**Arc welding robot with workpiece positioner**

**Who and why**
- Small fabrication shops weld brackets, frames and pipe joints in batches of tens. They want one catalogue set: a six-axis arm that carries the torch, and a two-axis positioner that turns the work.
- We sell 200 sets a year.

**Arm**
- Payload 6 kg; reach 1,453 mm from the base axis to the wrist centre
- Repeatability ±0.1 mm
- Main axes at least 130°/s, wrist axes at least 180°/s
- Base turns at least 150° each way, torch at least 300° each way
- Cables and hoses must not catch on work or fixtures

**Positioner**
- Carries 250 kg
- Table turns at 100°/s or more, tilts at 60°/s or more
- Table face no higher than 750 mm, for loading
- Passes an 800 mm doorway; no longer than 2,000 mm

**Duty and surroundings**
- 5,000 running hours before a gearbox change
- Spatter and grinding dust
- Every axis holds still when power fails

**Must fit**
- Our control cabinet: 220 V three-phase servo channels, 5.1 kVA in all
- Welding source: 350 A at 35% duty
- 1.2 mm wire on 15 kg ISO 544 S300 spools
- Tool flange to ISO 9409-1-63-4-M6
- Floor frames drilled for M16 on a 300 mm square
- Customers' fixtures: 68 mm centring plug, M10 screws every 30° on a 292 mm circle

**Mass and cost**
- At most 1,000 kg for the set
- Works cost at most €25,000 a set without cabinet and welding source, with tooling paid back in the first year

**Our shop**
- We are machine builders. Our mills travel 600 mm, and we cannot grind gear teeth.

## Design

**What the loads ask**

The hardest case for the arm is to hold the torch and 6 kg at full reach. From estimated masses, that puts about 490 N m on the shoulder, J2. For the positioner it is 250 kg on a table that must tilt. Welding current at 35% duty heats the cables like 350 × √0.35 = 207 A.

**Where the cables go**

A torch cable clipped outside the forearm, about 95 mm from its axis, would need 95 × 3.32 = 315 mm of slack for 190° of forearm roll. That loop would hang where the fixtures are. So the torch cable runs down the middle: through a 50 mm bore in J4, between the forearm's two beams, and through the wrist into a rotary union.

The base has the same problem. A loop round the 186 mm radius turret disc would pay out 186 × 2.62 = 487 mm for 150°. I choose a hollow J1 reducer and let the cables rise through a 48 mm guard tube, where they take the turn as twist. The J1 motor then stands 84 mm off the axis and drives by a gear.

**Arm lengths**

J2 sits 150 mm forward of J1 and 445 mm up. The upper arm is 585 mm; the forearm runs 690 mm forward from a 200 mm rise. Reach is 150 + 585 + √(690² + 200²) = 1,453 mm.

The table stands 950 mm from J1. With the flange facing straight down above the table's far edge, and the nozzle's tip at the height of the table face, the wrist centre is about 1,243 mm from the shoulder, of 1,303 available.

**Main axes**

- **J1:** 1.5 kW at 121:1 gives 4.8 × 121 × 0.8 = 464 N m, with 1,029 peak. Stretched out, the arm has roughly 65 kg m² of inertia, so the peak brings it to full speed in about 0.2 s.
- **J2:** lifting a stretched arm at 130°/s takes 490 × 2.27 / 0.8 = 1,390 W, too much for a 1.3 kW motor. So J2 has the positioner's 2 kW motor, which gives 6.4 × 121 × 0.8 = 620 N m. The cycloidal reducer is rated at 412 N m for 6,000 h, with 1,029 peak. A larger one would hold 490 N m all day, but adds mass and cost for a pose that a welding cycle seldom holds.
- **J3:** 0.75 kW through a smaller 121:1 unit gives 167 N m, with 412 peak. Held at full stretch it needs about as much as that rating, by estimate, so it has little in hand there.

The reducers' own bearings carry the links. Six M14 screws hold the upper arm on a 98 mm circle. Peak torque asks 1,029 / (6 × 0.049) = 3.5 kN of each, taken by friction.

**A stop that bends first**

A 16 mm pin of quenched and tempered 42CrMo4 stands in the base and runs in a groove under the turret. Peak torque pushes it with 1,029 / 0.158 = 6.5 kN, about 26 mm above its seat: some 420 MPa, under its yield point of at least 750. A full-speed crash is meant to bend the pin and spare the castings.

**Wrist**

A J6 motor on the flange axis would block the cable. Both 0.1 kW wrist motors therefore sit in the forearm, 306 and 364 mm behind the wrist centre, and drive by toothed belts. J5 has an 80:1 strain wave reducer giving 17.9 N m. Six kilograms, torch included, centred 250 mm out asks 14.7 N m, and the wrist itself about 3 more, so nearly all of that is used.

J6's reducer lies on the J5 axis. A 72:48 spur pair and a 24:48 bevel pair carry its motion round to the hollow flange, 66.7:1 in all. Rated torque is 8.8 N m; 6 kg held 100 mm off the axis asks 5.9.

J4 uses a size 32 strain wave unit because the cable needs its bore. Its 65 N m is more than the wrist asks.

**Gears without a tooth grinder**

Gears hardened after cutting would distort, and we cannot grind them true. The spur gears are therefore hobbed from bar already at 30 HRC. The larger one is split into two 4 mm halves, set against opposite flanks of its mate. The bevels are bought ground, and set with shims.

With 0.02 mm left in each mesh, flange play is 0.02/24/2 + 0.02/36 ≈ 1 mrad, or 0.07 mm at the nozzle, 74 mm off the axis. The price is that each direction loads one half only. At 28 N m peak that is 583 N on 4 mm, about 360 MPa at the tooth root. The flanks see about 1,070 MPa, too much for long at 30 HRC: pitting life must be worked out, and the halves widened if it falls short.

**Castings and covers**

At 200 sets a year, sand casting gives curved hollow links without the cost of die-casting tools. The base is cast iron and the turret ductile iron, since their weight doesn't load J2. Upper arm, elbow, forearm and wrist housing are A356 aluminium.

The upper arm is longer than our mills travel. It is cast with feet under both reducer seats, screwed down on them, and both seats are cut in one set-up on a large router.

The hatch and forearm covers are vacuum formed from flame-retardant ABS; injection moulds would not pay back in a year. An oiled felt ring, pressed 1 mm, keeps dust out of the J4 barrel.

**Positioner: hang the table below the tilt axis**

With the tilt axis 150 mm under the table, 250 kg centred 120 mm above the face would ask 2,452 N × 0.27 m = 660 N m at 90°. I use an L-shaped cradle instead. The axis is 765 mm high and the table face 645 mm, so that same load sits on the axis and asks nothing. The price is the cradle's own weight, which hangs below the axis. The upright's lowest corner swings 220 mm above the floor, clear of the 120 mm high runners.

The table overhangs the tilt gearhead by 1,004 mm, so the load puts 2.46 kN m on its bearings. I choose a large hollow unit with main bearings of its own. The cradle's weight adds to that moment, and their rating for the sum isn't shown yet: the maker must confirm it, or a larger unit be fitted. Each axis has a 2 kW motor: 200:1 gives the tilt 1,020 N m, and 150:1 gives the table 760.

Frame, upright and beam are boxes welded from laser-cut S235, mostly 8 to 20 mm thick, which keeps mass down without patterns. They are too large for our mills, and sending them out would cost more. So the gearhead seats are cut in separate pieces, levelled on four jack screws, bedded on 2 mm of poured resin, then dowelled and screwed.

Welding current returns through an insulated table, a sprung brush and a 50 mm² cable through the tilt axis. It stays out of the bearings.

**Wiring, assembly and service**

The arm's wiring is one loom from base to elbow. The welding lead is separate, because it runs warm and wears. The wrist wiring rolls in a U round the J4 shaft and unplugs at the elbow.

Assembly goes upward: base, turret with its reducer, upper arm, elbow, forearm, wrist, torch and feeder, with the covers closed over the looms at the end. The split gear is set through the wrist's ear, once every wrist shaft is in its bearings. The J1 motor lifts out through the turret hatch, and the positioner's motors come out by their own doors.

**Check against the brief**

- **Reach:** met, 1,453 mm.
- **Payload and life:** 6 kg is held within the peak ratings, but J3 and J5 have next to no rated torque in hand, by estimate. Their loads must be worked out from the model, and larger drives fitted if they exceed it. J2 should pass 5,000 h on an estimated cycle mean of 310 N m; to be tested. Held at full stretch all the time it misses: 6,000 × (412/490)^(10/3) ≈ 3,400 h. Work like that needs the larger reducer; the buyer is still to be asked. The life of the other gearboxes is to be tested too.
- **Repeatability:** to be tested.
- **Speeds:** met by rating. Top speeds are 149°/s on the main axes, 220 to 270 on the wrist, 120 on the table and 70 on the tilt. J2 lifting a stretched arm at 130°/s needs about 1.4 kW of its motor's 2 kW.
- **Turning ranges:** met, 167° at the base and 360° at the torch, each way.
- **Cables clear of the work:** met at the wrist. The wire conduit's slack bows out behind the arm, and its clearance there is to be tested. The welding lead also flexes tightly as J1 turns. The outside welding lead, conduits and torch cable bend tightly near the ends of J2, J3 and J5, and are wear parts. These bends, and J1's twist of 167 / 0.57 = 293° per metre, must be held against the makers' limits, and the runs lengthened where they fail.
- **250 kg:** to be tested. With its centre at the table face it asks 294 N m of the tilt, and the cradle's own weight adds roughly 700 by estimate, which leaves almost nothing of the rated 1,020. The cradle's exact share must be calculated before release, and counterweighted if it is more. The positioner must be anchored before loading.
- **Table height:** met, 645 mm.
- **Doorway and length:** met, 720 mm wide and 1,744 mm long.
- **Mass:** met by estimate, about 830 kg.
- **Power failure:** met by rating; all eight axis motors have brakes. J2's holds 12 × 121 = 1,450 N m against 490; J5's, the closest, 0.35 × 80 = 28 against 18.
- **Spatter and dust:** to be tested.
- **Supply:** the motors suit 220 V but add up to 8.85 kW, so staying within 5.1 kVA depends on the cycle; to be added up, then tested. If it asks more, the controller must stagger the axes.
- **Welding current:** torch, torch cable, sockets and brush are rated for it; the heating of the power pin and the 50 mm² leads is to be tested.
- **Spool and floor frame:** met by a 50 mm spindle for bores from 50.5 mm and, for the arm, 18 mm holes on a 300 mm square. The positioner's holes are 954 × 664 mm apart; the buyer must say what can anchor them.
- **Fixtures:** met for plugs up to 13 mm long and screws that reach up to 19 mm into the table; the hub lies under both. Customers' lengths are not known yet.
- **Tool flange:** screws, pin and recess met, with the insulating disc on. The cable way needs a 44 mm bore, where the standard has a 40 mm recess. So the 6 mm disc behind the torch has a 44 mm spigot for the bore and a 40 mm recess for the tool, and stays on for other tools. They centre in the recess, not on the rim, and need screws 6 mm longer, which the buyer has yet to agree to. J5 has almost nothing in hand, so 6 kg may be centred no more than 250 − 147 = 103 mm beyond the disc.
- **Cost:** not costed; pieces and tooling need quotes, and the first-year payback a sum, before release. Sand castings, formed covers, welded plate and bedded seats serve it.

design.py (build123d, millimetres) builds the pieces and their assembly, and ends with product, the parts list, where each made piece names the folder of its shop programs. Part 1 of 6:

FILE: design.py
"""Six-axis hollow-wrist arc welding robot (6 kg, 1,453 mm) with its two-axis L positioner."""

from collections import defaultdict, namedtuple
from contextlib import contextmanager
from functools import cache
from math import acos, asin, atan2, ceil, cos, degrees, hypot, pi, radians, sin, sqrt, tan

from build123d import *


# ---------------------------------------------------------------- axes and pose
SHOULDER_OFFSET, SHOULDER_HEIGHT = 150, 445
UPPER_ARM_LENGTH = 585
ELBOW_OFFSET, FOREARM_LENGTH = 200, 690
FLANGE_REACH = 141
ELBOW_RAISED, WRIST_BENT = 3, 68
LEAD_IN = 0.6
EDGE_BREAK, HAND_HOLE = 0.5, 40  # on the cut edges of plates that a hand meets, and in openings wider than this
PILOT_PLAY, WIDE_PILOT_PLAY = 0.04, 0.15  # comes off each pilot, and off those over 180 across
SEAT, PRESS = 0.01, 0.06  # interference of bearing seats, and of other press fits
SEAL_WIDTH, SEAL_DEPTH = 2.7, 1.5  # face grooves for 2 mm O-rings
UNIT_PLAY = 0.05  # between the parts of a bought unit
DOWEL, DOWEL_SUNK = 10, 10  # clocks a link on its reducer
ZERO_PIN = 4  # setting pins go into a hole on each side of an axis, to zero its encoder

# ---------------------------------------------------------------- bought drives
Servo = namedtuple("Servo", "frame flange pilot circle screw shaft stub square brake length rotor sockets")
SERVO_130 = Servo(130, 12, 110, 145, 8, 19, 40, 82, 137, 175, 70, ((62, 80), (115, 66)))  # J2 and the positioner
J2_SOCKET = SERVO_130.sockets[0]  # takes J2's angled power plug
SERVO_100 = Servo(100, 12, 95, 115, 8, 19, 35, 105, 138, 171, 50, ((62, 54), (118, 47)))
SERVO_80 = Servo(80, 8, 70, 90, 6, 19, 35, 150, 160, 175, 42, ((50, 50), (95, 50)))
SERVO_80_SHORT = Servo(80, 8, 70, 90, 6, 19, 35, 150, 158, 170, 42, ((60, 52), (135, 46)))
SERVO_40 = Servo(40, 5, 30, 46, 4, 8, 25, 70, 92, 106, 20, ())
Cycloid = namedtuple("Cycloid", "length body flange near far circle screw carrier bolt_circle bolt motor")
RV40 = Cycloid(76, 160, 190, 32, 56, 175, 8, 128, 98, 14, 92)  # J2; lengths from the output face
RV20 = Cycloid(65, 122, 145, 28, 48, 134, 6, 100, 70, 10, 113)  # J3
CARRIER_STEP = 34  # degrees between the screws of a group
CARRIER_SEAL, CARRIER_DOWEL = 42, 65
Hollow = namedtuple("Hollow", Cycloid._fields)
RV50 = Hollow(64, 182, 222, 22, 46, 204, 8, 150, 125, 10, 102)  # J1: the cables pass through its middle
J1_RATIO, J1_MODULE, J1_TEETH = 33, 1.5, (88, 24)  # the cycloidal stage; centre gear and input gear
J1_MOTOR_AT = (J1_MODULE * sum(J1_TEETH) / 2, 0)
J1_GEAR_FACE, J1_SET_SCREW = (22, 36), [(0, 16)]  # from the motor's flange
J1_TUBE, J1_TUBE_BORE, J1_TUBE_LENGTH = 60, 54, 104  # the reducer's centre tube
J1_SEAL = (J1_TUBE, 72, 8)
J1_GEAR_BEARING = (72, -70, -62)
Wave = namedtuple("Wave", "body flange near far circle screw screws output bolt_circle bolt")
WAVE_32 = Wave(118, 142, 40, 50, 130, 5, 12, 110, 98, 6)  # J4, in the large-bore build for through-arm cables
WAVE_20 = Wave(76, 92, 16, 24, 84, 3, 12, 68, 58, 4)  # J5
WAVE_14 = Wave(54, 68, 24, 29, 61, 3, 8, 46, 0, 0)  # J6
Gearhead = namedtuple("Gearhead", "length body flange near far circle screw output bolt_circle bolt")
TILT_HEAD = Gearhead(135, 284, 347, 17, 47, 316, 12, 260, 220, 12)
TABLE_HEAD = Gearhead(88, 200, 250, 12, 27, 226, 10, 176, 150, 12)
GEARHEAD_BORE, GEARHEAD_TUBE, GEARHEAD_PINION, GEARHEAD_PINION_FACE = 60, 70, 96, 15  # the centre gear's tube and its small end
GEARHEAD_MODULE, GEARHEAD_TEETH, GEARHEAD_GEAR_FACE = 2, (96, 16), (26, 44)  # centre gear and input gear; from the motor's flange
GEARHEAD_OFFSET, GEARHEAD_SPUR = GEARHEAD_MODULE * sum(GEARHEAD_TEETH) // 2, GEARHEAD_TEETH[0] / GEARHEAD_TEETH[1]
TILT_RATIO, TABLE_RATIO = 200, 150  # spur and cycloidal stage together

# ---------------------------------------------------------------- base and connector box
DRUM_FOOT_R, DRUM_TOP_R, DRUM_INSIDE_R, DRUM_HEIGHT = 159, 155, 148, 148
NECK_TOP = 110  # the block between drum and connector box
BASE_RELIEF, BASE_FLOOR = 2, 12
PEDESTAL_R, PEDESTAL_TOP, PEDESTAL_PLATE, PEDESTAL_ROOF = 90, 60, 16, 38
J1_BORE, J1_GUARD_COLLAR, J1_GUARD_TOP = 48, (70, 4), 172
DRAIN_ANGLE, DRAIN_Z, DRAIN_SEAL = -45, 49, 11  # J1's old grease leaves under the reducer
ANCHOR_SQUARE, ANCHOR_HOLE, FOOT_TIP, FOOT_PIN_CIRCLE = 300, 18, 240, 366
BASE_DOWELS = [(0, 120), (0, -120)]
CLAMP_X, CLAMP_Z, CLAMP_HALF = 135, 51, 30  # the harness bracket reaches into the tunnel
BOTTOM_PLATE, BOTTOM_PLATE_SEAT = 184, 6
STOP_PIN, STOP_SUNK = 16, 18
J1_RANGE, J1_OVERRUN = 167, 1  # degrees each way
J1_LUG, J1_LUG_FOOT, J1_LUG_FREE, J1_LUG_TOP = (158, 0), 103, 131, 163  # its seat ends at J1_LUG_FREE
J1_GROOVE = (30, 14)  # width and depth of the lug's way under the turret
BOX_FRONT, BOX_REAR, BOX_HALF, BOX_BOTTOM, BOX_TOP = 172, 284, 95, 2, 120
SHEET, BOX_SHEET, BOX_FRAME = 3, 4, 6
HOUSINGS = (70, 83)  # screw pitch of heavy-duty bulkhead housings 6B and 10B
BOX_MIDDLE = (BOX_BOTTOM + BOX_TOP) / 2
HOOD_PITCH = 58  # a hood is 57 wide over its levers
SIGNAL_SOCKET, POWER_SOCKET = (6, BOX_MIDDLE + HOOD_PITCH / 2), (15, BOX_MIDDLE - HOOD_PITCH / 2)
WELD_SOCKET, GAS_SOCKET = (63, 92), (72, 62)
SOCKET_HOLE, SOCKET_BUSH, SOCKET_STUD = 25, 3, 22  # a welding socket sits between two insulating bushes
BOARD_AT, BOARD_SIZE, BOARD_STANDOFF = (-55, BOX_MIDDLE), (48, 80), 10
ENCODER_PLUGS, TRUNK_PLUG, CELL_PLUGS = [(0, 6), (0, -8)], (0, -22), [(-10, 30), (0, 30), (10, 30)]  # on the board
BATTERY_AT, BATTERY_LID, CELL_PITCH = (244, 0), (78, 120, 30), 17
CELL_LEAD_HOLE = (218, -38)

# ---------------------------------------------------------------- turret
TURRET_BOTTOM, DISC_R, DISC_TOP = 151, 186, 174
HUB_FLANGE, HUB_FLANGE_Z, HUB_CIRCLE, HUB_PILOT = 286, 141, 262, (184, 6)
HUB_TOP = PEDESTAL_TOP + RV50.motor
TURRET_FLOOR, PLATFORM_TOP, CHEEK_TOP = 184, 241, 351
TURRET_TOP, TURRET_REAR, TURRET_NEAR, TURRET_FAR, DUCT_FACE = 298, 203, -92, 110, 179
J2_BOSS_R, BOSS_FACE = 105, 70
HATCH_AT, HATCH_SIZE, HATCH_HEIGHT, HATCH_WALL = (109, 9), (182, 180), 40, 2.6
J2_GROMMET, WELD_GROMMET = (5, -77), (164, 223)
J2_BACK_BUMPER, J2_FRONT_BUMPER, BUMPER = (0, 92), (-110, 315), 25
DUCT_SHEET, DUCT_CLIP, DUCT_CLIP_LEAN, WELD_CLIP = 5, (-70, 257), 20, (-92, 268)

# ---------------------------------------------------------------- upper arm, from J2
ARM_INNER, ARM_PARTING, ARM_SHOULDER, ARM_OUTER, ARM_WALL = 72, 81, 146, 168, 7
ARM_TOP_R, ARM_FLOOR, ARM_WASHER_SEAT, ARM_POCKETS = 76, 116, 106, (172, 134)
ARM_CONDUIT_CLIP = (22, UPPER_ARM_LENGTH - 50)
ARM_WELD_CLIPS = [(22, 104), (20, 500)]
ARM_SPARE_HOLES = (-14, 36)  # each side of a clip, for a second clamp
ARM_FEET, ARM_DATUM = (32, 26), ARM_OUTER + 1  # cast-on feet under each reducer seat carry it while the seats are cut, and are cut away
ARM_BOLT_HOLES = (15.5, 12)  # at J2 and J3
J3_BUMPER, J3_BUMPER_HOLES = (0, UPPER_ARM_LENGTH - 107), 36

# ---------------------------------------------------------------- elbow, from J3
J3_BOSS_R, J3_MOTOR_FACE = 88, -25
ELBOW_REAR, ELBOW_FRONT, BARREL_END, BARREL_R = -84, -198, -243, 80
ELBOW_NEAR, ELBOW_FAR = -58, 106
J4_OUTPUT, J4_WALL, J4_PLATE, J4_BORE, J4_TUBE = -112, -108, 12, 50, 54
J4_SHAFT_FLANGE, J4_SHAFT_CIRCLE, J4_SPIGOT, J4_WAIST = 86, 72, 60, 64
J4_WIPER, J4_WIPER_SEAT, J4_WIPER_TRACK = (128, 140, 8), BARREL_END + 2, 5  # a felt ring shuts the barrel's mouth
J4_MOTOR_AT, BELT_COVER_END = (-121.6, 205), -19
J4_TAKE_UP = 1.5  # each way, to tension the belt
J4_TEETH, J4_BELT_WIDTH, J4_BELT_X = (36, 54), 15, -53.5  # HTD 5M
ELBOW_GLAND, ELBOW_CLIP, ELBOW_CLIP_Y = (-130, 163), (-122, 215), 70
ELBOW_GROMMETS = [(-100, 94), (-66, 74), (-66, 95)]
FEEDER_SEAT, FEEDER_X, FEEDER_R, FEEDER_OUTLET, FEEDER_INLET = 104, 172, 77, 74, 262
FEEDER_BRACKET, FEEDER_INSULATOR, FEEDER_RIB, FEEDER_RIB_Y = 8, 4, 6, 30
FEEDER_FOOT_TOP = FEEDER_SEAT + 19
POWER_PIN_D, POWER_PIN_FLANGE, POWER_PIN_EAR, POWER_PIN_LENGTH, SENSOR_SOCKET = 14, 5, 12, 84, (-12, 219)

# ---------------------------------------------------------------- forearm, from the wrist centre
ROOT_X = FOREARM_LENGTH + BARREL_END
ROOT_R, ROOT_WALL = 70, 22
FORK_OUTER, FORK_INNER, FORK_END_R, BELT_FLOOR, FORK_WALL = 85, 57, 61, 77, 6
COVER_RIM, COVER_DEPTH, COVER_WALL = 11, 16, 2.8
WRIST_MOTOR_Z, WRIST_MOTOR_Y, MOTOR_PLATE = 69, 74, 4
WRIST_TEETH, J5_BELT, J6_BELT, WRIST_BELT_WIDTH, PULLEY_Y = 28, 825, 711, 9, 80  # HTD 3M
J5_MOTOR_X, J6_MOTOR_X = (sqrt(((belt - 3 * WRIST_TEETH) / 2) ** 2 - WRIST_MOTOR_Z**2) for belt in (J5_BELT, J6_BELT))
ROOT_CABLE_HOLE, ROOT_BUSH = (12, 54), (8, 15, 34)

# ---------------------------------------------------------------- wrist and torch, -z toward the nozzle
WRIST_HALF, WRIST_GAP, EAR_R, GEAR_CASE_FACE = 55, (-19, 35), 50, -47
WRIST_R, WRIST_TOP, WRIST_BOTTOM, CAP_BOTTOM = 61, -64, -128, -139
J5_OUTPUT, J6_OUTPUT = 53, -48
SPUR_MODULE, SPUR_TEETH, SPUR_FACE, SPUR_HUB, SPUR_HUB_PLAY, SPUR_Y = 1, (72, 48), 8, 32, 0.02, -38
BEVEL_MODULE, BEVEL_TEETH, BEVEL_FACE = 1.5, (24, 48), 8
LAYSHAFT_Z = -SPUR_MODULE * sum(SPUR_TEETH) / 2
SPUR_PILOT, SPUR_CAP = 12, (52, 7)  # the reducer's spigot, and the cap over the gear's screws
LAYSHAFT_BEARING, LAYSHAFT_JOURNAL, LAYSHAFT_SEAT, LAYSHAFT_FLAT = (12, 24, 6), 12.008, 14, 6.2  # 6901 on k6 journals
LAYSHAFT_SHOULDERS, PRELOAD_WASHER = (-10, 9), (19, 23.6, 1)  # from the spur's inner face; the wave washer as fitted
BACKLASH = 0.06  # comes off each hobbed tooth
MESH_PLAY, SHIM = 0.02, 0.3  # what is left in each J6 mesh once it is set, and the bevels' shims
TAKE_UP_TURN = degrees((2 * BACKLASH - MESH_PLAY) / (SPUR_MODULE * SPUR_TEETH[0]))  # of each half of the split spur gear
J6_BORE, J6_BEARING, J6_BEARING_Z, J6_GEAR_CIRCLE = 44, (60, 90, 13), -121, 53
PIVOT_BEARING, PIVOT_BEARING_Y = (70, 90, 10), -60
GUIDE_SEAT, GUIDE_END, GUIDE_DOWEL, SWIVEL_D, SWIVEL_TOP = 37, -137.5, (-22, 0), 32, -127
GUIDE_SHOULDER, GUIDE_SEAL_Z, GUIDE_SEAL_CORD, GUIDE_GROOVE = -75, -92, 2.62, (39.4, 3.2)
TOOL_FLANGE, TOOL_CIRCLE = 80, 63  # rim, screws and pin of ISO 9409-1-63-4-M6; its 40 recess is in the insulating disc, which sits in the hollow wrist's 44 bore
TOOL_SPIGOT, TOOL_RECESS = 3, 40
INSULATOR, MOUNT_NECK, MOUNT_D, MOUNT_FLOOR, MOUNT_END, SENSOR_PILOT = 6, 74, 98, -174, -205, 80
SENSOR_BACK, NECK_SEAT, SENSOR_NOSE = -184, -262, -290
NECK_D, NECK_KNEE, NECK_BEND, NECK_LEG, NOZZLE = 20, -338, 30, 148, 72

# ---------------------------------------------------------------- spool
SPOOL_AT, SPOOL_D, SPOOL_WIDTH, SPOOL_BORE, SPOOL_RECESS = (120, 455), 282, 103, 52, 20
SPINDLE_D = 50  # takes an ISO 544 S300 spool: bore 50.5 to 53, 103 wide, up to 300 across
POST, SPOOL_SPACER, GUIDE_ARM, SPINDLE_FLANGE = 10, 44, 4, 6  # thicknesses along the spool's axis
FELT, FELT_SQUEEZE = 3, 0.2
SPINDLE_BORE, SPINDLE_FLOOR, KEEPER_PIN, KEEPER_NOSE, KEEPER_FLOOR = 32, 80, (20.5, 0), 28, 4
BRAKE_SPRING = dict(wire=1.4, outer=15, active_coils=5, free_length=27, fitted_length=18)  # 28 N
POST_BOLTS = [(48, 258), (58, 283)]
SHROUD_D, SHROUD_DEPTH, SHROUD_WALL = 344, 84, 2
GUIDE_REACH, GUIDE_RISE, GUIDE_LEG = 218, 8, 125

# ---------------------------------------------------------------- positioner, from the rear of its floor plate
TABLE_FROM_J1, POSITIONER_TURN = 950, -68
FLOOR_PLATE = (1010, 720, 10)
PLINTH, PLINTH_HALF, PLINTH_TOP = (40, 470), 300, 143
WALL, THICK, SKIN, RUNNER_WALL, SHELF = 10, 20, 8, 6, 15  # plate thicknesses
RUNNER_WIDTH = 60
COLUMN_REAR, COLUMN_FRONT, COLUMN_HALF, COLUMN_TOP = 80, 423, 275, 1012
TILT_Z, TILT_RING = 765, 490
CASE_SEAT, OUTPUT_SEAT = 2, 3  # depths of the gearheads' milled seats
BED = 2  # of poured chocking compound, between a weldment and what is levelled on it
TILT_OUTPUT = COLUMN_FRONT + BED + THICK - CASE_SEAT + TILT_HEAD.far
UPRIGHT_BACK = TILT_OUTPUT - OUTPUT_SEAT
TILT_FLANGE, TILT_FLANGE_PLUG, TILT_FLANGE_THICK = 340, 272, 37
UPRIGHT_FRONT, UPRIGHT_HALF, UPRIGHT_BOTTOM, UPRIGHT_KNEE, UPRIGHT_TOP, UPRIGHT_NOSE = 660, 225, 268, 708, 1065, 576
BEAM_ROOT = UPRIGHT_FRONT + 2 * THICK + BED
BEAM_END, BEAM_HALF, BEAM_TOP, BEAM_FLANGE_TOP = 1665, 190, 578, 614
TABLE_X, TABLE_D, TABLE_HOLE, TABLE_CIRCLE = 1494, 500, 68, 292
LUG_X, LUG_PITCH = 550, 122
TABLE_OUTPUT = BEAM_TOP - CASE_SEAT + TABLE_HEAD.far
TABLE_THICK, TABLE_HUB, TABLE_SPIGOT, TABLE_HUB_WEB = 19, 320, (190, 5), 7
TABLE_PLATE_END = 224  # from the table's axis toward the column
ISOLATION, BUSH_COLLAR = 3, 2  # insulating plates and bushes of the welding return
UPPER_HATCH, LOWER_HATCH, END_HATCH = ((260, 450), (144, 160)), ((266, 260), (166, 126)), ((0, 478), (220, 122))
TILT_DOOR, TABLE_DOOR = ((272, 655), (256, 256)), ((133, 0), (200, 190))  # each lets a motor through


# ---------------------------------------------------------------- sketches and features
# A sketch square to X is drawn in (y, z), square to Y in (x, z), square to Z in (x, y).
# A side such as "+Y" is the way a face looks; a level is its place along that axis.

PLANES = {"X": Plane.YZ, "Y": Plane.XZ, "Z": Plane.XY}
PITCH = {3: 0.5, 4: 0.7, 5: 0.8, 6: 1, 8: 1.25, 10: 1.5, 12: 1.75, 14: 2, 20: 1}
TAP_DRILL = {3: 2.5, 4: 3.3, 5: 4.2, 6: 5, 8: 6.8, 10: 8.5, 12: 10.2, 14: 12, 20: 19}
CLEAR = {3: 3.4, 4: 4.5, 5: 5.5, 6: 6.6, 8: 9, 10: 11, 12: 13.5, 14: 15.5}
HEAD = {3: 5.5, 4: 7, 5: 8.5, 6: 10, 8: 13, 10: 16, 12: 18, 14: 21}
WASHER = {6: (6.4, 12, 1.6), 8: (8.4, 16, 1.6), 10: (10.5, 20, 2), 12: (13, 24, 2.5), 14: (15, 28, 2.5)}  # ISO 7089: bore, outside, thickness
HEX_KEY = {3: 2.5, 4: 3, 5: 4, 6: 5, 8: 6, 10: 8, 12: 10, 14: 12}
DRAFT = tan(radians(1.2))
CENTRE = [(0, 0)]
CUT = Mode.SUBTRACT
CUTS = []  # the machined features of the piece being built, for its programs


def piece(make):
    """Builds a piece once, and keeps the list of its machined features with it."""

    @cache
    def built(*sizes):
        CUTS.clear()
        shape = make(*sizes)
        shape.cuts = CUTS[:]
        return shape

    return built


def polar(r, angle, at=(0, 0)):
    return at[0] + r * cos(radians(angle)), at[1] + r * sin(radians(angle))


def ring(d, count, start=0, at=(0, 0)):
    return [polar(d / 2, start + 360 * k / count, at) for k in range(count)]


def grid(us, vs):
    return [(u, v) for u in us for v in vs]


def shifted(points, by):
    return [(p[0] + by[0], p[1] + by[1], *p[2:]) for p in points]


def rect(u0, u1, v0, v1, r=0):
    return [(u0, v0, r), (u1, v0, r), (u1, v1, r), (u0, v1, r)]


def centred(at, size, r=0, grow=0):
    return shifted(rect(-size[0] / 2 - grow, size[0] / 2 + grow, -size[1] / 2 - grow, size[1] / 2 + grow, r), at)


def corners_of(at, size, inset):
    return [c[:2] for c in centred(at, size, grow=-inset)]


def point(axis, level, at=(0, 0)):
    u, v = at
    return Vector({"X": (level, u, v), "Y": (u, level, v), "Z": (u, v, level)}[axis[-1]])


def sign(side):
    return -1 if side[0] == "-" else 1


def facing(side, level, points=CENTRE):
    """A place at each point of a face, with z out of the face."""
    return [Plane(point(side, level, p), x_dir=PLANES[side[-1]].x_dir, z_dir=point(side, sign(side))).location for p in points]


def outline(corners, grow=0):
    """A sketch through corners (u, v) or (u, v, radius), its sides moved outward by grow."""
    pts = [Vector(c[0], c[1]) for c in corners]
    if sum(a.cross(b).Z for a, b in zip(pts, pts[1:] + pts[:1])) < 0:
        return outline(corners[::-1], grow)
    turns = []
    for k, p in enumerate(pts):
        a, b = (p - pts[k - 1]).normalized(), (pts[(k + 1) % len(pts)] - p).normalized()
        turn = atan2(a.cross(b).Z, a.dot(b))
        p = p + Vector(a.Y + b.Y, -a.X - b.X) * (grow / (1 + a.dot(b)))
        r = corners[k][2] if len(corners[k]) > 2 else 0
        r = r and max(r + (grow if turn > 0 else -grow), 0.5)
        leg = r * abs(tan(turn / 2))
        turns.append((p - a * leg, p + (b - a).normalized() * (r / cos(turn / 2) - r) if r else None, p + b * leg))
    edges = []
    for k, (start, middle, end) in enumerate(turns):
        if (start - turns[k - 1][2]).length > 1e-5:
            edges.append(Edge.make_line(turns[k - 1][2], start))
        if middle is not None:
            edges.append(Edge.make_three_point_arc(start, middle, end))
    return Face(Wire(edges))


def wrapped(*circles):
    """The corners of an outline drawn anticlockwise round circles (u, v, radius); a negative radius is a hollow."""
    heading = lambda a, b: degrees(atan2(b[1] - a[1], b[0] - a[0]) - asin((b[2] - a[2]) / hypot(b[0] - a[0], b[1] - a[1])))
    corners = []
    for k, c in enumerate(circles):
        first, last = heading(circles[k - 1], c), heading(c, circles[(k + 1) % len(circles)])
        turn = (last - first) % 360 if c[2] > 0 else -((first - last) % 360)
        count = ceil(abs(turn) / 120)
        corners += [(*polar(c[2] / cos(radians(turn / count / 2)), first - 90 + turn * (i + 0.5) / count, c), abs(c[2])) for i in range(count)]
    return corners


def disc(d, at=(0, 0)):
    return Face(Wire.make_circle(d / 2, Plane((*at, 0))))


def kidney(r, width, middle, half, at):
    outer, inner = ([polar(r + way * width / 2, middle + k * half, at) for k in (-1, 0, 1)] for way in (1, -1))
    tips = [polar(width / 2, middle + k * (half + 90), polar(r, middle + k * half, at)) for k in (-1, 1)]
    return Face(Wire([Edge.make_three_point_arc(*arc) for arc in (outer, (outer[2], tips[1], inner[2]), inner[::-1], (inner[0], tips[0], outer[0]))]))


def lying(axis, level, at=(0, 0)):
    """The place of a sketch or plate at a level; its z is +X, -Y or +Z."""
    return Pos(point(axis, level, at)) * PLANES[axis[-1]].location


def laid(axis, level, sketch):
    return lying(axis, level) * sketch


def pad(axis, sketch, a, b, mode=Mode.ADD):
    """Extrudes a sketch from level a to level b."""
    return extrude(laid(axis, min(a, b), sketch), abs(b - a), dir=point(axis, 1), mode=mode)


def drafted(axis, corners, *levels, mode=Mode.ADD, parting=0, edge=0):
    """A cast block that narrows away from the parting level; edge breaks its free ends."""
    rows = [(h, -DRAFT * abs(h - parting)) for h in levels]
    if edge and levels[0] != parting:
        rows[:1] = [(rows[0][0], rows[0][1] - edge), (rows[0][0] + edge, rows[0][1])]
    if edge and levels[-1] != parting:
        rows[-1:] = [(rows[-1][0] - edge, rows[-1][1]), (rows[-1][0], rows[-1][1] - edge)]
    return loft([laid(axis, h, outline(corners, grow)) for h, grow in rows], ruled=True, mode=mode)


def blend(part, radius, *points):
    """Fillets the inside corners that run through these points."""
    fillet([part.edges().sort_by_distance(p)[0] for p in points], radius)


def roofed(half, low, high):
    """A section in (y, z) whose floor and roof have draft from y = 0."""
    fall = half * tan(radians(1.05))
    return outline([(0, low), (half, low + fall), (half, high - fall), (0, high), (-half, high - fall), (-half, low + fall)])


def spun(profile):
    """A profile of (radius, height[, fillet]) corners revolved about z."""
    return Solid.revolve(Plane.XZ.location * outline(profile), 360, Axis.Z)


def boss(side, profile, points=CENTRE, level=0, mode=Mode.ADD, frame=Pos()):
    """A revolved profile standing on a face at each point."""
    solid = spun(profile)
    add([frame * place * solid for place in facing(side, level, points)], mode=mode)


def sleeve(d, hole, a, b, mode=Mode.ADD):
    revolve(Plane.XZ.location * outline(rect(hole / 2, d / 2, a, b)), Axis.Z, mode=mode)


def stepped(steps, lead, inside=False):
    """The (radius, z) line of steps (diameter, from, to), with a chamfer on each standing edge."""
    way, line = (-1 if inside else 1), []
    for k, (d, a, b) in enumerate(steps):
        before = lead if k == 0 else min(lead, way * (d - steps[k - 1][0]) / 2)
        after = lead if k == len(steps) - 1 else min(lead, way * (d - steps[k + 1][0]) / 2)
        line += [(d / 2 - way * before, a), (d / 2, a + before)] if before > 0 else [(d / 2, a)]
        line += [(d / 2, b - after), (d / 2 - way * after, b)] if after > 0 else [(d / 2, b)]
    return [p for k, p in enumerate(line) if k == 0 or hypot(p[0] - line[k - 1][0], p[1] - line[k - 1][1]) > 1e-6]


def turned(outside, inside=(), lead=0.5):
    """A lathe piece about z from its outer and inner steps, or from ready (radius, z) lines."""
    outer = stepped(outside, lead) if len(outside[0]) == 3 else list(outside)
    inner = stepped(inside, lead, True) if inside and len(inside[0]) == 3 else list(inside)
    CUTS.append(dict(kind="turn", outer=outer, inner=inner))
    revolve(Plane.XZ.location * outline(outer + (inner[::-1] or [(0, outer[-1][1]), (0, outer[0][1])])), Axis.Z)


def skim(side, level, corners, stock=10):
    """Faces off all that stands over a level."""
    CUTS.append(dict(kind="skim", side=side, level=level, corners=corners, stock=stock))
    pad(side, outline(corners), level, level + sign(side) * stock, CUT)


def pocket(side, level, corners, depth, through=False):
    CUTS.append(dict(kind="pocket", side=side, level=level, corners=corners, depth=depth, through=through))
    pad(side, outline(corners), level, level - sign(side) * depth, CUT)


def bore(side, level, d, depth, points=CENTRE, fit=False, through=False):
    """A flat-bottomed seat; one that fits has a lead-in."""
    CUTS.append(dict(kind="bore", side=side, level=level, d=d, depth=depth, points=points, fit=fit, through=through))
    mouth = [(d / 2, -LEAD_IN), (d / 2 + LEAD_IN, 0)] if fit else [(d / 2, 0)]
    boss(side, [(0, 0), (0, -depth), (d / 2, -depth), *mouth], points, level, CUT)


def arc_slot(side, level, r, width, depth, middle, half, at=(0, 0)):
    """A round-ended slot along a circle, from half degrees before the middle to half after it."""
    CUTS.append(dict(kind="arc_slot", side=side, level=level, r=r, width=width, depth=depth, middle=middle, half=half, at=at))
    pad(side, kidney(r, width, middle, half, at), level, level - sign(side) * depth, CUT)


def ring_groove(side, level, d, outside, depth):
    """A flat ring sunk round a boss that stays standing."""
    CUTS.append(dict(kind="ring_groove", side=side, level=level, d=d, outside=outside, depth=depth))
    boss(side, rect(d / 2, outside / 2, -depth, 0), CENTRE, level, CUT)


def drill(side, level, d, depth, points=CENTRE):
    """Holes through a wall of that depth."""
    CUTS.append(dict(kind="drill", side=side, level=level, d=d, depth=depth, points=points, through=True))
    boss(side, rect(0, d / 2, -depth, 0), points, level, CUT)


def blind(d, depth, pilot, deep):
    return [(0, 0), (0, -deep - 0.3 * pilot), (pilot / 2, -deep), (pilot / 2, -depth), (d / 2, -depth), (d / 2, 0)]


def tap(side, level, m, depth, points=CENTRE, through=False, frame=Pos(), deep=0):
    """Tapped holes; blind ones are drilled two pitches deeper, or on to deep."""
    deep = deep or depth + 2 * PITCH[m]
    CUTS.append(dict(kind="tap", side=side, level=level, d=m, depth=depth, points=points, through=through, pilot=TAP_DRILL[m], deep=deep, frame=frame))
    boss(side, rect(0, m / 2, -depth, 0) if through else blind(m, depth, TAP_DRILL[m], deep), points, level, CUT, frame)


def ream(side, level, d, depth, points=CENTRE, through=False):
    pilot, deep = d - (0.2 if d <= 13 else 0.5), depth + 0.5
    CUTS.append(dict(kind="ream", side=side, level=level, d=d, depth=depth, points=points, through=through, pilot=pilot, deep=deep))
    boss(side, rect(0, d / 2, -depth, 0) if through else blind(d, depth, pilot, deep), points, level, CUT)


def countersink(side, level, d, points):
    """Breaks the mouths of holes of that size."""
    CUTS.append(dict(kind="countersink", side=side, level=level, d=d, depth=d / 2 + EDGE_BREAK, points=points, through=False))
    boss(side, [(0, 0), (0, -d / 2 - EDGE_BREAK), (d / 2 + EDGE_BREAK, 0)], points, level, CUT)


def plate(sketch, thickness):
    CUTS.append(dict(kind="plate", thickness=thickness))
    extrude(sketch, thickness, dir=(0, 0, 1))


def window(sketch, thickness):
    extrude(sketch, thickness, dir=(0, 0, 1), mode=CUT)


def break_edges(part, *sides):
    """Chamfers a plate's outline, and the windows and bores that it has so far, on the faces that lie open."""
    edges = []
    for side in sides:
        face = max(part.faces(), key=lambda face: sign(side) * face.center().Z)
        rim, windows = face.outer_wire(), [wire for wire in face.inner_wires() if wire.bounding_box().size.X > HAND_HOLE]
        CUTS.append(dict(kind="edge_break", side=side, level=face.center().Z, rim=rim, windows=windows))
        edges += [edge for wire in (rim, *windows) for edge in wire.edges()]
    chamfer(edges, EDGE_BREAK)


def strip(path, thickness, half):
    """Sheet bent along a path of (x, z) that turns left, its outer face on the path."""
    radius = thickness if thickness < 5 else 1.25 * thickness
    CUTS.append(dict(kind="strip", path=path, thickness=thickness, radius=radius))
    ways = [(Vector(b) - Vector(a)).normalized() for a, b in zip(path, path[1:])]
    outer, inner = [], []
    for p, a, b in zip(path, ways[:1] + ways, ways + ways[-1:]):
        q, bent = Vector(p) + Vector(-a.Y - b.Y, a.X + b.X) * (thickness / (1 + a.dot(b))), a is not b
        outer.append((*p, (radius + thickness) * bent))
        inner.append((q.X, q.Y, radius * bent))
    pad("Y", outline(outer + inner[::-1]), -half, half)


def flank(module, teeth, backlash=BACKLASH):
    """(radius, half angle) along an involute tooth of 20 degrees, from root to tip."""
    pitch = module * teeth / 2
    base, root = pitch * cos(radians(20)), pitch - 1.25 * module
    involute = lambda r: tan(acos(min(base / r, 1))) - acos(min(base / r, 1))
    half = (pi * module / 2 - backlash) / (2 * pitch) + involute(pitch)
    return [(r, degrees(half - involute(r))) for r in (root + 2.25 * module * k / 4 for k in range(5))]


def spur_teeth(teeth, a, b):
    """Hobs the gaps between the levels a and b; a tooth stands on x."""
    CUTS.append(dict(kind="hob", teeth=teeth, span=(a, b)))
    root, _, middle, _, tip = flank(SPUR_MODULE, teeth)
    right = [polar(r, half) for r, half in (root, middle, tip, (tip[0] + 1, tip[1]))]
    left = [polar(r, 360 / teeth - half) for r, half in (root, middle, tip, (tip[0] + 1, tip[1]))]
    lines = [(right[2], right[3]), (right[3], left[3]), (left[3], left[2]), (left[0], right[0])]
    gap = Face(Wire([Edge.make_three_point_arc(*right[:3]), Edge.make_three_point_arc(*left[:3]), *(Edge.make_line(*ends) for ends in lines)]))
    extrude([Pos(0, 0, a) * Rot(0, 0, 360 * k / teeth) * gap for k in range(teeth)], b - a, dir=(0, 0, 1), mode=CUT)


def pulley_d(pitch, teeth):
    return round(pitch * teeth / pi - {3: 0.76, 5: 1.14}[pitch], 2)


def belt_grooves(pitch, teeth, a, b, side):
    """Round-bottomed HTD grooves between the levels a and b, cut from one side."""
    width, depth = {3: (2, 1.2), 5: (3, 2.2)}[pitch]
    floor = pulley_d(pitch, teeth) / 2 - depth
    CUTS.append(dict(kind="grooves", side=side, level=b if sign(side) > 0 else a, depth=b - a, teeth=teeth, width=width, floor=floor))
    groove = outline([(floor, -width / 2, width / 2), (floor + 4, -width / 2), (floor + 4, width / 2), (floor, width / 2, width / 2)])
    extrude([Pos(0, 0, a) * Rot(0, 0, 360 * k / teeth) * groove for k in range(teeth)], b - a, dir=(0, 0, 1), mode=CUT)


def keyway(width, reach, a, b):
    CUTS.append(dict(kind="keyway", width=width, reach=reach, span=(a, b)))
    pad("Z", outline(rect(0, reach, -width / 2, width / 2)), a, b, CUT)


def profile(side, level, corners, depth):
    """Mills a flange to its outline."""
    CUTS.append(dict(kind="profile", side=side, level=level, corners=corners, depth=depth))
    pad(side, outline(corners, 30) - outline(corners), level, level - sign(side) * depth, CUT)


# ---------------------------------------------------------------- outlines and hole patterns that pieces share
def motor_holes(servo, at=(0, 0)):
    return ring(servo.circle, 4, 45, at)


def case_holes(unit, at=(0, 0)):
    if isinstance(unit, Hollow):  # none under the input gear
        return ring(unit.circle, 16, 0, at)[1:]
    count = unit.screws if isinstance(unit, Wave) else 16
    holes = ring(unit.circle, count, 180 / count, at)
    return holes[2:-2] if isinstance(unit, Gearhead) else holes


def socket_screws(pitch):
    return grid((-pitch / 2, pitch / 2), (-16, 16))


def output_holes(unit, at=(0, 0)):
    if isinstance(unit, Cycloid):  # two groups of three, between the crankshafts
        return [polar(unit.bolt_circle / 2, middle + step, at) for middle in (0, 180) for step in (-CARRIER_STEP, 0, CARRIER_STEP)]
    if isinstance(unit, Hollow):  # none over the cables
        return ring(unit.bolt_circle, 12, 0, at)[1:]
    return ring(unit.bolt_circle, 12, 15, at)


def output_dowel(unit, at=(0, 0), hand=1):
    """The dowel on an output's bolt circle; hand is -1 as the reducer itself sees it."""
    return [polar(unit.bolt_circle / 2, hand * CARRIER_DOWEL if isinstance(unit, Cycloid) else 0, at)]


J2_AT, J3_AT, J4_AT = (-SHOULDER_OFFSET, SHOULDER_HEIGHT), (0, UPPER_ARM_LENGTH), (0, ELBOW_OFFSET)
J3_OUTPUT = J3_MOTOR_FACE + RV20.motor
ANCHORS = corners_of((0, 0), (ANCHOR_SQUARE, ANCHOR_SQUARE), 0)
TUNNEL = rect(-45, 45, BASE_FLOOR, 58, 10)
CLAMP_SCREWS, CLAMP_CLIPS = grid((-18, 18), (74,)), grid((CLAMP_X,), (5, 18))
BOTTOM_SCREWS = ring(172, 3, 60)
TURRET_CLIPS = [(112, -58), (82, 62)]  # on its floor, under the hatch
NECK_SCREWS = grid((-72, 72), (28, 90))
PANEL_SCREWS = grid((-86, 86), (22, 100))
BASE_EARTH, COLUMN_EARTH = (72, 70), (90, 420)
BOARD_HOLES = corners_of((0, 0), BOARD_SIZE, 4.5)
LID_SCREWS = corners_of((0, 0), BATTERY_LID, 7)
J1_NIPPLE, J1_DRAIN = (42, -56), polar(RV50.bolt_circle / 2, DRAIN_ANGLE)  # grease in and out
J2_PORT, J3_PORT = ("+Z", SHOULDER_HEIGHT + J2_BOSS_R + 1, [(-SHOULDER_OFFSET, 17.5)]), ("-Z", -J3_BOSS_R, [(0, 8)])
J1_ZERO, TILT_ZERO = (0, -151), 225
HUB_BOLTS = [polar(HUB_CIRCLE / 2, angle) for angle in (45, 75, 105, 165, 195, 225, 255, 285, 315)]  # it fits one way only
HATCH_SCREWS = corners_of((0, 0), HATCH_SIZE, 7) + grid((0,), (7 - HATCH_SIZE[1] / 2, HATCH_SIZE[1] / 2 - 7))
HATCH_OPENING = rect(29, 184, -65, 83, 12)  # the J1 motor lifts out through it
DUCT = [(98, 170), (98, 279, 6), (60, 303, 6), (-66, 303, 6), (-127, 278, 6), (-127, 228, 6), (-62, 170)]
DUCT_PLATE = [(100, 178, 3), (100, 280, 3), (67, 282, 3), (47, 306, 3), (-68, 306, 3), (-128, 281, 3), (-128, 228, 3), (-68, 178, 3)]
DUCT_SCREWS = [(87, 188), (87, 270), (20, 292), (-40, 292), (-116, 234), (-58, 185)]
REAR_PLATE = ((156, 228), (88, 90))
ARM = wrapped((0, 0, J2_BOSS_R), (-1280, 240, 1400), (*J3_AT, ARM_TOP_R), (-366, 400, -330), (-796, 350, -760))
ELBOW_FAR_PLATE = [(-195, 275, 3), (-85, 275, 3), (-85, 215, 3), (-100, 185, 3), (-152, 185, 20), (-152, 141, 20), (-112, 141, 3), (-126, 83, 3), (-163, 83, 3), (-195, 113, 3)]
ELBOW_FAR_SCREWS = [(-189, 269), (-93, 269), (-189, 180), (-104, 196), (-160, 92), (-132, 90)]
ELBOW_NEAR_PLATE = [(-158, 117, 3), (-158, 66, 3), (-144, 52, 3), (-54, 52, 3), (-42, 64, 3), (-42, 117, 3)]
ELBOW_NEAR_SCREWS = [(-151, 111), (-48, 111), (-142, 58), (-56, 58)]
BELT_CASE = [(80, 170, 40), (80, 230, 40), (67, 269, 12), (30, 280, 40), (-30, 280, 40), (-70, 263, 20), (-154, 263, 8), (-168, 249, 8), (-168, 161, 8), (-154, 147, 8), (-75, 141, 20), (-32, 121, 40), (30, 121, 40), (67, 131, 12)]
BELT_COVER_SCREWS = [(58, 260), (58, 140), (-155, 252), (-155, 158), (-80, 255), (-80, 150)]
J4_PULLEY_SCREWS = ring(68, 6)
SHAFT_SET_SCREW = [(0, 24)]  # from the motor's flange
FEEDER_SEAT_SCREWS = grid((-4, 26), (-8, 26))
FEEDER_SCREWS = grid((118, 226), (-40, 46))
FEEDER_MOTOR_SCREWS = ring(76, 6)
ROOT_SCREWS = ring(J4_SHAFT_CIRCLE, 10, 0)
BEAM_SIDE = wrapped((0, 0, FORK_END_R), (56, -59, -20), (272, -85, -100), (411, 20, 4), (409, 92, 6), (385, 110, 6), (305, -284, 400), (17, 80, -20))
COVER_SCREWS = [polar(56.5, 115), polar(56.5, 180), polar(56.5, 255), (165, -5.2), (165, 89.6), (310, 111.5), (310, 19.6), (410.5, 56)]
COVER_FLUTES = [centred(at, (26, 4), 2) for at in ((-20, 16), (-24, 0), (-20, -16))]
MOTOR_PLATE_SCREWS = grid((-18, 18), (-29, 29))
LAYSHAFT_AT = (0, LAYSHAFT_Z)
GEAR_LID = wrapped((0, 0, EAR_R - 1), (*LAYSHAFT_AT, 36))
GEAR_LID_SCREWS = [polar(44, a) for a in (-15, 45, 90, 135, 195)] + [polar(31.5, a, LAYSHAFT_AT) for a in (-50, -130)]
GEAR_LID_DOWELS = [(-35, -40), (36, -36)]
SPUR_SCREWS, TAKE_UP_SCREWS, SPUR_HOLES = ring(23, 6, 30), ring(42, 6), ring(44, 6, 30)
J6_PORTS = [("+X", EAR_R + 0.5, [(GEAR_CASE_FACE + 6.5, 0)]), ("+X", WRIST_R, [(0, -88)])]  # grease in at the spur gears, out past the bevels
CAP_SCREWS = ring(103, 8, 22.5) + grid((-42, 42), (-42, 42))
TOOL_SCREWS, TOOL_DOWEL = ring(TOOL_CIRCLE, 4, 45), [(TOOL_CIRCLE / 2, 0)]
SENSOR_SCREWS = ring(89, 4, 0)
SPINDLE_SCREWS = ring(32, 3, 90)
RUNNER = [(995, FLOOR_PLATE[2]), (995, 48), (918, 120), (PLINTH[1], 120)]
COLUMN = [(COLUMN_FRONT - THICK, COLUMN_TOP), (204, COLUMN_TOP), (COLUMN_REAR, 606), (COLUMN_REAR, PLINTH_TOP)]
BEAM = [(BEAM_ROOT, 290), (1247, 290), (BEAM_END, 387), (BEAM_END, BEAM_TOP - THICK - BED)]
BEAM_BOLTS = grid((-209, 209), (310, 410, 510)) + grid((-180, -90, 0, 90, 180), (596,))
BEAM_WINDOW = rect(-110, 110, 340, 520, 30)
BEAM_DOWELS, BEAM_JACKS = grid((-209, 209), (460,)), grid((-209, 209), (285, 560))
BEAM_JOINT = rect(-UPRIGHT_HALF, UPRIGHT_HALF, UPRIGHT_BOTTOM, BEAM_FLANGE_TOP, 3)
TILT_RING_SCREWS, TILT_RING_JACKS = ring(390, 12, 15)[1:-1], ring(450, 4, 45)  # x points down
TILT_FLANGE_SCREWS = ring(310, 12)[1:]  # x points down; a driver reaches each over the upright's front
TILT_FLANGE_JACKS = [polar(155, angle) for angle in (45, 135, 225, 315)]
TABLE_PLATE_SCREWS, TABLE_PLATE_JACKS = grid((-135, -20, 95), (-150, 150)) + grid((200,), (-105, 105)), grid((-140, 140), (-90, 90))
TILT_RING_DOWELS, TILT_FLANGE_DOWELS, TABLE_PLATE_DOWELS = ring(390, 2, 90), ring(310, 2, 105), grid((-78,), (-150, 150))
COLUMN_SOCKETS = [(-80, 300), (50, 300)]
WORK_SOCKET = (160, 280)
BELLY = Plane(point("Y", 0, BEAM[1]), x_dir=point("Y", 0, BEAM[2]) - point("Y", 0, BEAM[1]), z_dir=(BEAM[2][1] - BEAM[1][1], 0, BEAM[1][0] - BEAM[2][0])).location
SLOPE_FOOT, SLOPE_HEAD = Vector(UPRIGHT_FRONT, 0, UPRIGHT_KNEE), Vector(UPRIGHT_NOSE, 0, UPRIGHT_TOP - WALL)
SLOPE_LENGTH = (SLOPE_HEAD - SLOPE_FOOT).length
SLOPE = Plane(SLOPE_FOOT, x_dir=(0, 1, 0), z_dir=Vector(0, 1, 0).cross(SLOPE_HEAD - SLOPE_FOOT)).location
APRON_SCREWS, SLOPE_SCREWS, UPRIGHT_SIDE = (635, 685), (40, 180, 320), UPRIGHT_HALF - 1.5 * WALL
TABLE_SCREWS, FIXTURE_HOLES = ring(TABLE_CIRCLE, 12, 15), ring(TABLE_CIRCLE, 12)
TABLE_DOWEL = [(120, 0)]
BRUSH_AT, BRUSH_SCREWS, BRUSH_STUD = (150, 145), [(0, -24), (0, 24)], 48  # under the table

ELBOW_TOOLING = {"Y": [(-134, 72), (-84, 71), (-63, 99)], "X": [(-35, 102)], "rib": [(-44, 279)]}  # hold the casting on the mill
ELBOW_TOOLING_FACES = [("+Y", 66), ("+X", -36), ("-X", ELBOW_FRONT - 5)]
FOREARM_TOOLING = [(84, 8), (84, 50), (240, 32), (240, 88)]  # hold the casting on the mill, and are plugged

HOLDER_SCREWS = [(8, -35), (8, 35)]
HATCH_RIM = centred((0, 0), HATCH_SIZE, 10)
HATCH_PAN = (centred((0, 0), HATCH_SIZE, 40), 14, HATCH_HEIGHT, 20)
FEEDER_FOOT = rect(108, 236, -50, 56, 5)
SPINDLE_END = SPINDLE_FLANGE + SPOOL_WIDTH - 3
KEEPER_FACE = SPINDLE_FLANGE + SPOOL_WIDTH + FELT - FELT_SQUEEZE
GUIDE_CLIPS = grid((25, 5), (GUIDE_LEG - 30,))
J4_TUBE_LENGTH = BELT_COVER_END - BARREL_END + ROOT_WALL
CAP = wrapped((0, 0, WRIST_R), (42, 42, 7), (24, 51, 4), (-24, 51, 4), (-42, 42, 7), (0, 0, WRIST_R), (-42, -42, 7), (-24, -51, 4), (24, -51, 4), (42, -42, 7))
COLUMN_CLIP, UPRIGHT_CLIP, BEAM_CLIP = (-18, 585), (-18, 500), (1050, -18)


# ---------------------------------------------------------------- castings
# Each has its skin as the pattern leaves it, with stock; its rooms, which cores form; and its machined features.
@cache
def base_foot():
    with BuildPart() as part:
        drafted("Z", [(141, -48), (FOOT_TIP, -40, 34), (FOOT_TIP, 40, 34), (141, 48), (151, 20), (151, -20)], -3, 58, parting=-3)
        pad("Y", outline([(146, 60), (214, 30, 30), (250, 30), (250, 60)]), -60, 60, CUT)
        well = [(130, -38), (FOOT_TIP - 8, -31, 26), (FOOT_TIP - 8, 31, 26), (130, 38)]
        extrude(laid("Z", 62, outline(well, 2)), -43, taper=3, mode=CUT)
    return part.part

@cache
def base_skin():
    top = DRUM_HEIGHT + 3
    with BuildPart() as part:
        boss("Z", [(0, -3), (DRUM_FOOT_R, -3), (DRUM_TOP_R, top), (DRUM_INSIDE_R, top), (DRUM_INSIDE_R - 3, BASE_FLOOR, 5), (PEDESTAL_R + 1, BASE_FLOOR, 20), (PEDESTAL_R, PEDESTAL_TOP + 6, 3), (0, PEDESTAL_TOP + 6)])
        with PolarLocations(0, 4, 45):
            add(base_foot())
        neck = [(118, -92), (136, -84, 20), (BOX_FRONT + 4, -84, 4), (BOX_FRONT + 4, 84, 4), (136, 84, 20), (118, 92), (146, 42), (154, 0), (146, -42)]
        drafted("Z", neck, -3, NECK_TOP, parting=-3, edge=3)
        drafted("Z", [(141.5, -54), (BOX_FRONT + 2, -34, 8), (BOX_FRONT + 2, 34, 8), (141.5, 54)], 60, top, parting=-3)  # boss of the J1 stop
        boss("Z", [(0, 8), (8.6, 8), (6, top), (0, top)], shifted([J1_ZERO], (0, 2.5)))
        drafted("Z", rect(-165, -150, -14, 14, 4), -3, 20, parting=-3, edge=2)  # datum pad
        blend(part, 8, *((*at, 27) for at in grid((-74, 74), (-140, 140)) + grid((-140,), (-74, 74))))  # feet to drum
        blend(part, 3, *((*at, 19) for at in grid((-104, 104), (-152, 152))))  # anchor wells
        blend(part, 4, (148, -83, 25), (148, 83, 25))  # feet to neck
        drafted("Z", rect(60, 151, -54, 54, 3), 8, PEDESTAL_TOP + 5.5, parting=-3, edge=3)  # roofs the cable tunnel
        add(Rot(0, 0, DRAIN_ANGLE) * drafted("Z", rect(80, 151, -13, 13, 2), 8, PEDESTAL_TOP + 2, parting=-3, edge=3, mode=Mode.PRIVATE))  # carries the grease drain
    return part.part


@cache
def base_rooms():
    mouth = [(y, min(z, PEDESTAL_ROOF - 1), r) for y, z, r in TUNNEL]
    with BuildPart() as part:  # the cables' way from the connector box to the axis, walled off from the drum
        boss("Z", [(0, -25), (139, -25), (140, -3), (138, BASE_RELIEF, 3), (80, BASE_RELIEF, 6), (78, PEDESTAL_ROOF, 6), (48, PEDESTAL_ROOF, 10), (32, PEDESTAL_TOP - 9), (0, PEDESTAL_TOP - 9)])
        boss("Z", [(0, 0), (12, 0), (10, 5, 2), (0, 5)], BASE_DOWELS)
        loft([laid("X", x, outline(section)) for x, section in ((55, mouth), (66, mouth), (98, TUNNEL), (BOX_FRONT + 1, TUNNEL))], ruled=True)
        pad("X", outline(rect(-88, 88, -3, 114)), BOX_FRONT, BOX_FRONT + 20)
    return (part.part,)


@piece
def make_base():
    seat = PEDESTAL_TOP - PEDESTAL_PLATE
    with BuildPart() as part:
        add(base_skin())
        add(base_rooms(), mode=CUT)
        ream("+Z", BASE_FLOOR, 8, 7, BASE_DOWELS, through=True)
        skim("-Z", 0, rect(-195, 195, -195, 195))
        bore("-Z", BASE_RELIEF, BOTTOM_PLATE + 2, BOTTOM_PLATE_SEAT - BASE_RELIEF)
        tap("-Z", BOTTOM_PLATE_SEAT, 4, 8, BOTTOM_SCREWS)
        bore("-Z", PEDESTAL_ROOF, 18, seat - PEDESTAL_ROOF, output_holes(RV50))
        skim("+Z", DRUM_HEIGHT, rect(-160, 175, -160, 160))
        bore("+Z", DRUM_HEIGHT, HUB_FLANGE + 5, DRUM_HEIGHT - HUB_FLANGE_Z + 13)  # clears the hub and its screws
        pocket("+Z", DRUM_HEIGHT, centred(J1_LUG, (STOP_PIN + 1.5, 40), 6.5), DRUM_HEIGHT - J1_LUG_FREE)  # room for the lug to bend
        ream("+Z", J1_LUG_FREE, STOP_PIN, J1_LUG_FREE - J1_LUG_FOOT, [J1_LUG])
        ream("+Z", DRUM_HEIGHT, ZERO_PIN, 8, [J1_ZERO])
        bore("+Z", PEDESTAL_TOP + 6, RV50.body + 8, 3)
        bore("+Z", PEDESTAL_TOP + 3, RV50.carrier, 3, fit=True)
        bore("+Z", PEDESTAL_TOP, J1_GUARD_COLLAR[0] + 0.5, J1_GUARD_COLLAR[1])
        bore("+Z", PEDESTAL_TOP - J1_GUARD_COLLAR[1], 62, 6, through=True)
        drill("+Z", PEDESTAL_TOP, CLEAR[RV50.bolt], PEDESTAL_PLATE, output_holes(RV50))
        ream("+Z", PEDESTAL_TOP, DOWEL, DOWEL_SUNK + 0.5, output_dowel(RV50))
        bore("+Z", PEDESTAL_TOP, DRAIN_SEAL + 4.5, SEAL_DEPTH, [J1_DRAIN])
        bore("+Z", PEDESTAL_TOP, 8, PEDESTAL_TOP - DRAIN_Z, [J1_DRAIN])
        bore("+Z", 21, 32, 4, ANCHORS)
        ream("-Z", 0, 8, 19, ring(FOOT_PIN_CIRCLE, 4, 45), through=True)  # for pins in the floor plate
        drill("-Z", 0, ANCHOR_HOLE, 17, ANCHORS)
        tap("+X", BOX_FRONT, 5, 10, [*NECK_SCREWS, *CLAMP_SCREWS, BASE_EARTH])
        tap("+X", DRUM_FOOT_R, 12, 14, [(0, DRAIN_Z)], frame=Rot(0, 0, DRAIN_ANGLE), deep=DRUM_FOOT_R - RV50.bolt_circle / 2 + 5)
    return part.part


@cache
def turret_skin():
    low = [(-146, -54, 4), (-20, -74, 30), (14, -52, 20), (16, 0), (15, 68, 4), (-146, 68, 4), (-148, 0)]
    high = [(-207, -18, 4), (-12, -62, 30), (13, -46, 20), (15, 0), (14, 68, 4), (-206, 68, 4), (-208, 0)]
    web = [(-200, 345), (12, 345), (12, 377, 20), (-66, 506), (-150, 470)]
    platform = [(-138, 0), (-136, -50, 10), (-112, -104, 70), (-52, -126, 4), (-51, -138, 4), (90, -138, 30), (116, -88), (118, 0)]
    with BuildPart() as part:
        boss("Z", [(0, TURRET_BOTTOM - 3), (DISC_R, TURRET_BOTTOM - 3), (DISC_R, DISC_TOP + 5, 12), (0, DISC_TOP + 5)])
        pad("X", roofed(190, TURRET_BOTTOM, DISC_TOP + 3), -190, 190, Mode.INTERSECT)
        collar = spun([(0, 160), (140, 160), (114, TURRET_FLOOR + 8), (0, TURRET_FLOOR + 8)])
        add(collar & pad("X", roofed(145, 150, TURRET_FLOOR + 2), -145, 145, Mode.PRIVATE))
        loft([laid("Z", 168, outline(low)), laid("Z", CHEEK_TOP + 8, outline(high))], ruled=True)
        pad("X", outline([(0, CHEEK_TOP + 2), (-90, CHEEK_TOP), (-90, 370), (90, 370), (90, CHEEK_TOP)]), -230, 70, CUT)
        drafted("Y", web, -2, 0, 66)
        boss("+Y", [(0, -3), (J2_BOSS_R - 2, -3), (J2_BOSS_R + 1, 0), (J2_BOSS_R - 0.5, BOSS_FACE + 3), (0, BOSS_FACE + 3)], [J2_AT])
        step = pad("Z", outline(platform), 165, 250, Mode.PRIVATE)
        add(step & pad("X", outline([(1, 160), (1, PLATFORM_TOP + 2), (-140, PLATFORM_TOP - 1, 8), (-140, 160)]), -145, 125, Mode.PRIVATE))
        drafted("Y", rect(-22, TURRET_REAR + 2, 171, TURRET_TOP + 4, 7), TURRET_NEAR, 0, TURRET_FAR, edge=2)
        drafted("Y", DUCT, 0, DUCT_FACE + 3)
        boss("+Y", [(0, -4), (51, -4), (50, 0), (51, 26, 4), (90, 42, 4), (92, 75), (0, 75)], [J2_AT], mode=CUT)
        blend(part, 6, (12, -138, DISC_TOP))  # platform to disc
        blend(part, 6, (96, TURRET_FAR, 225))  # duct to cable box
        blend(part, 3, (-25, 68, 302))  # duct to cheek
        blend(part, 6, (-88, 92, DISC_TOP + 1))  # collar to disc
        blend(part, 2, (48, TURRET_NEAR, PLATFORM_TOP))  # platform to cable box
        blend(part, 2, (-21, -66, 268))  # cable box to cheek
        gusset = pad("X", outline([(55, 170), (134, 170), (134, 176), (96, 230), (55, 230)]), -130, -105, Mode.PRIVATE)
        add(gusset & drafted("Y", rect(-125, -111, 160, 240), 0, 140, mode=Mode.PRIVATE))  # under the duct's front
    return part.part
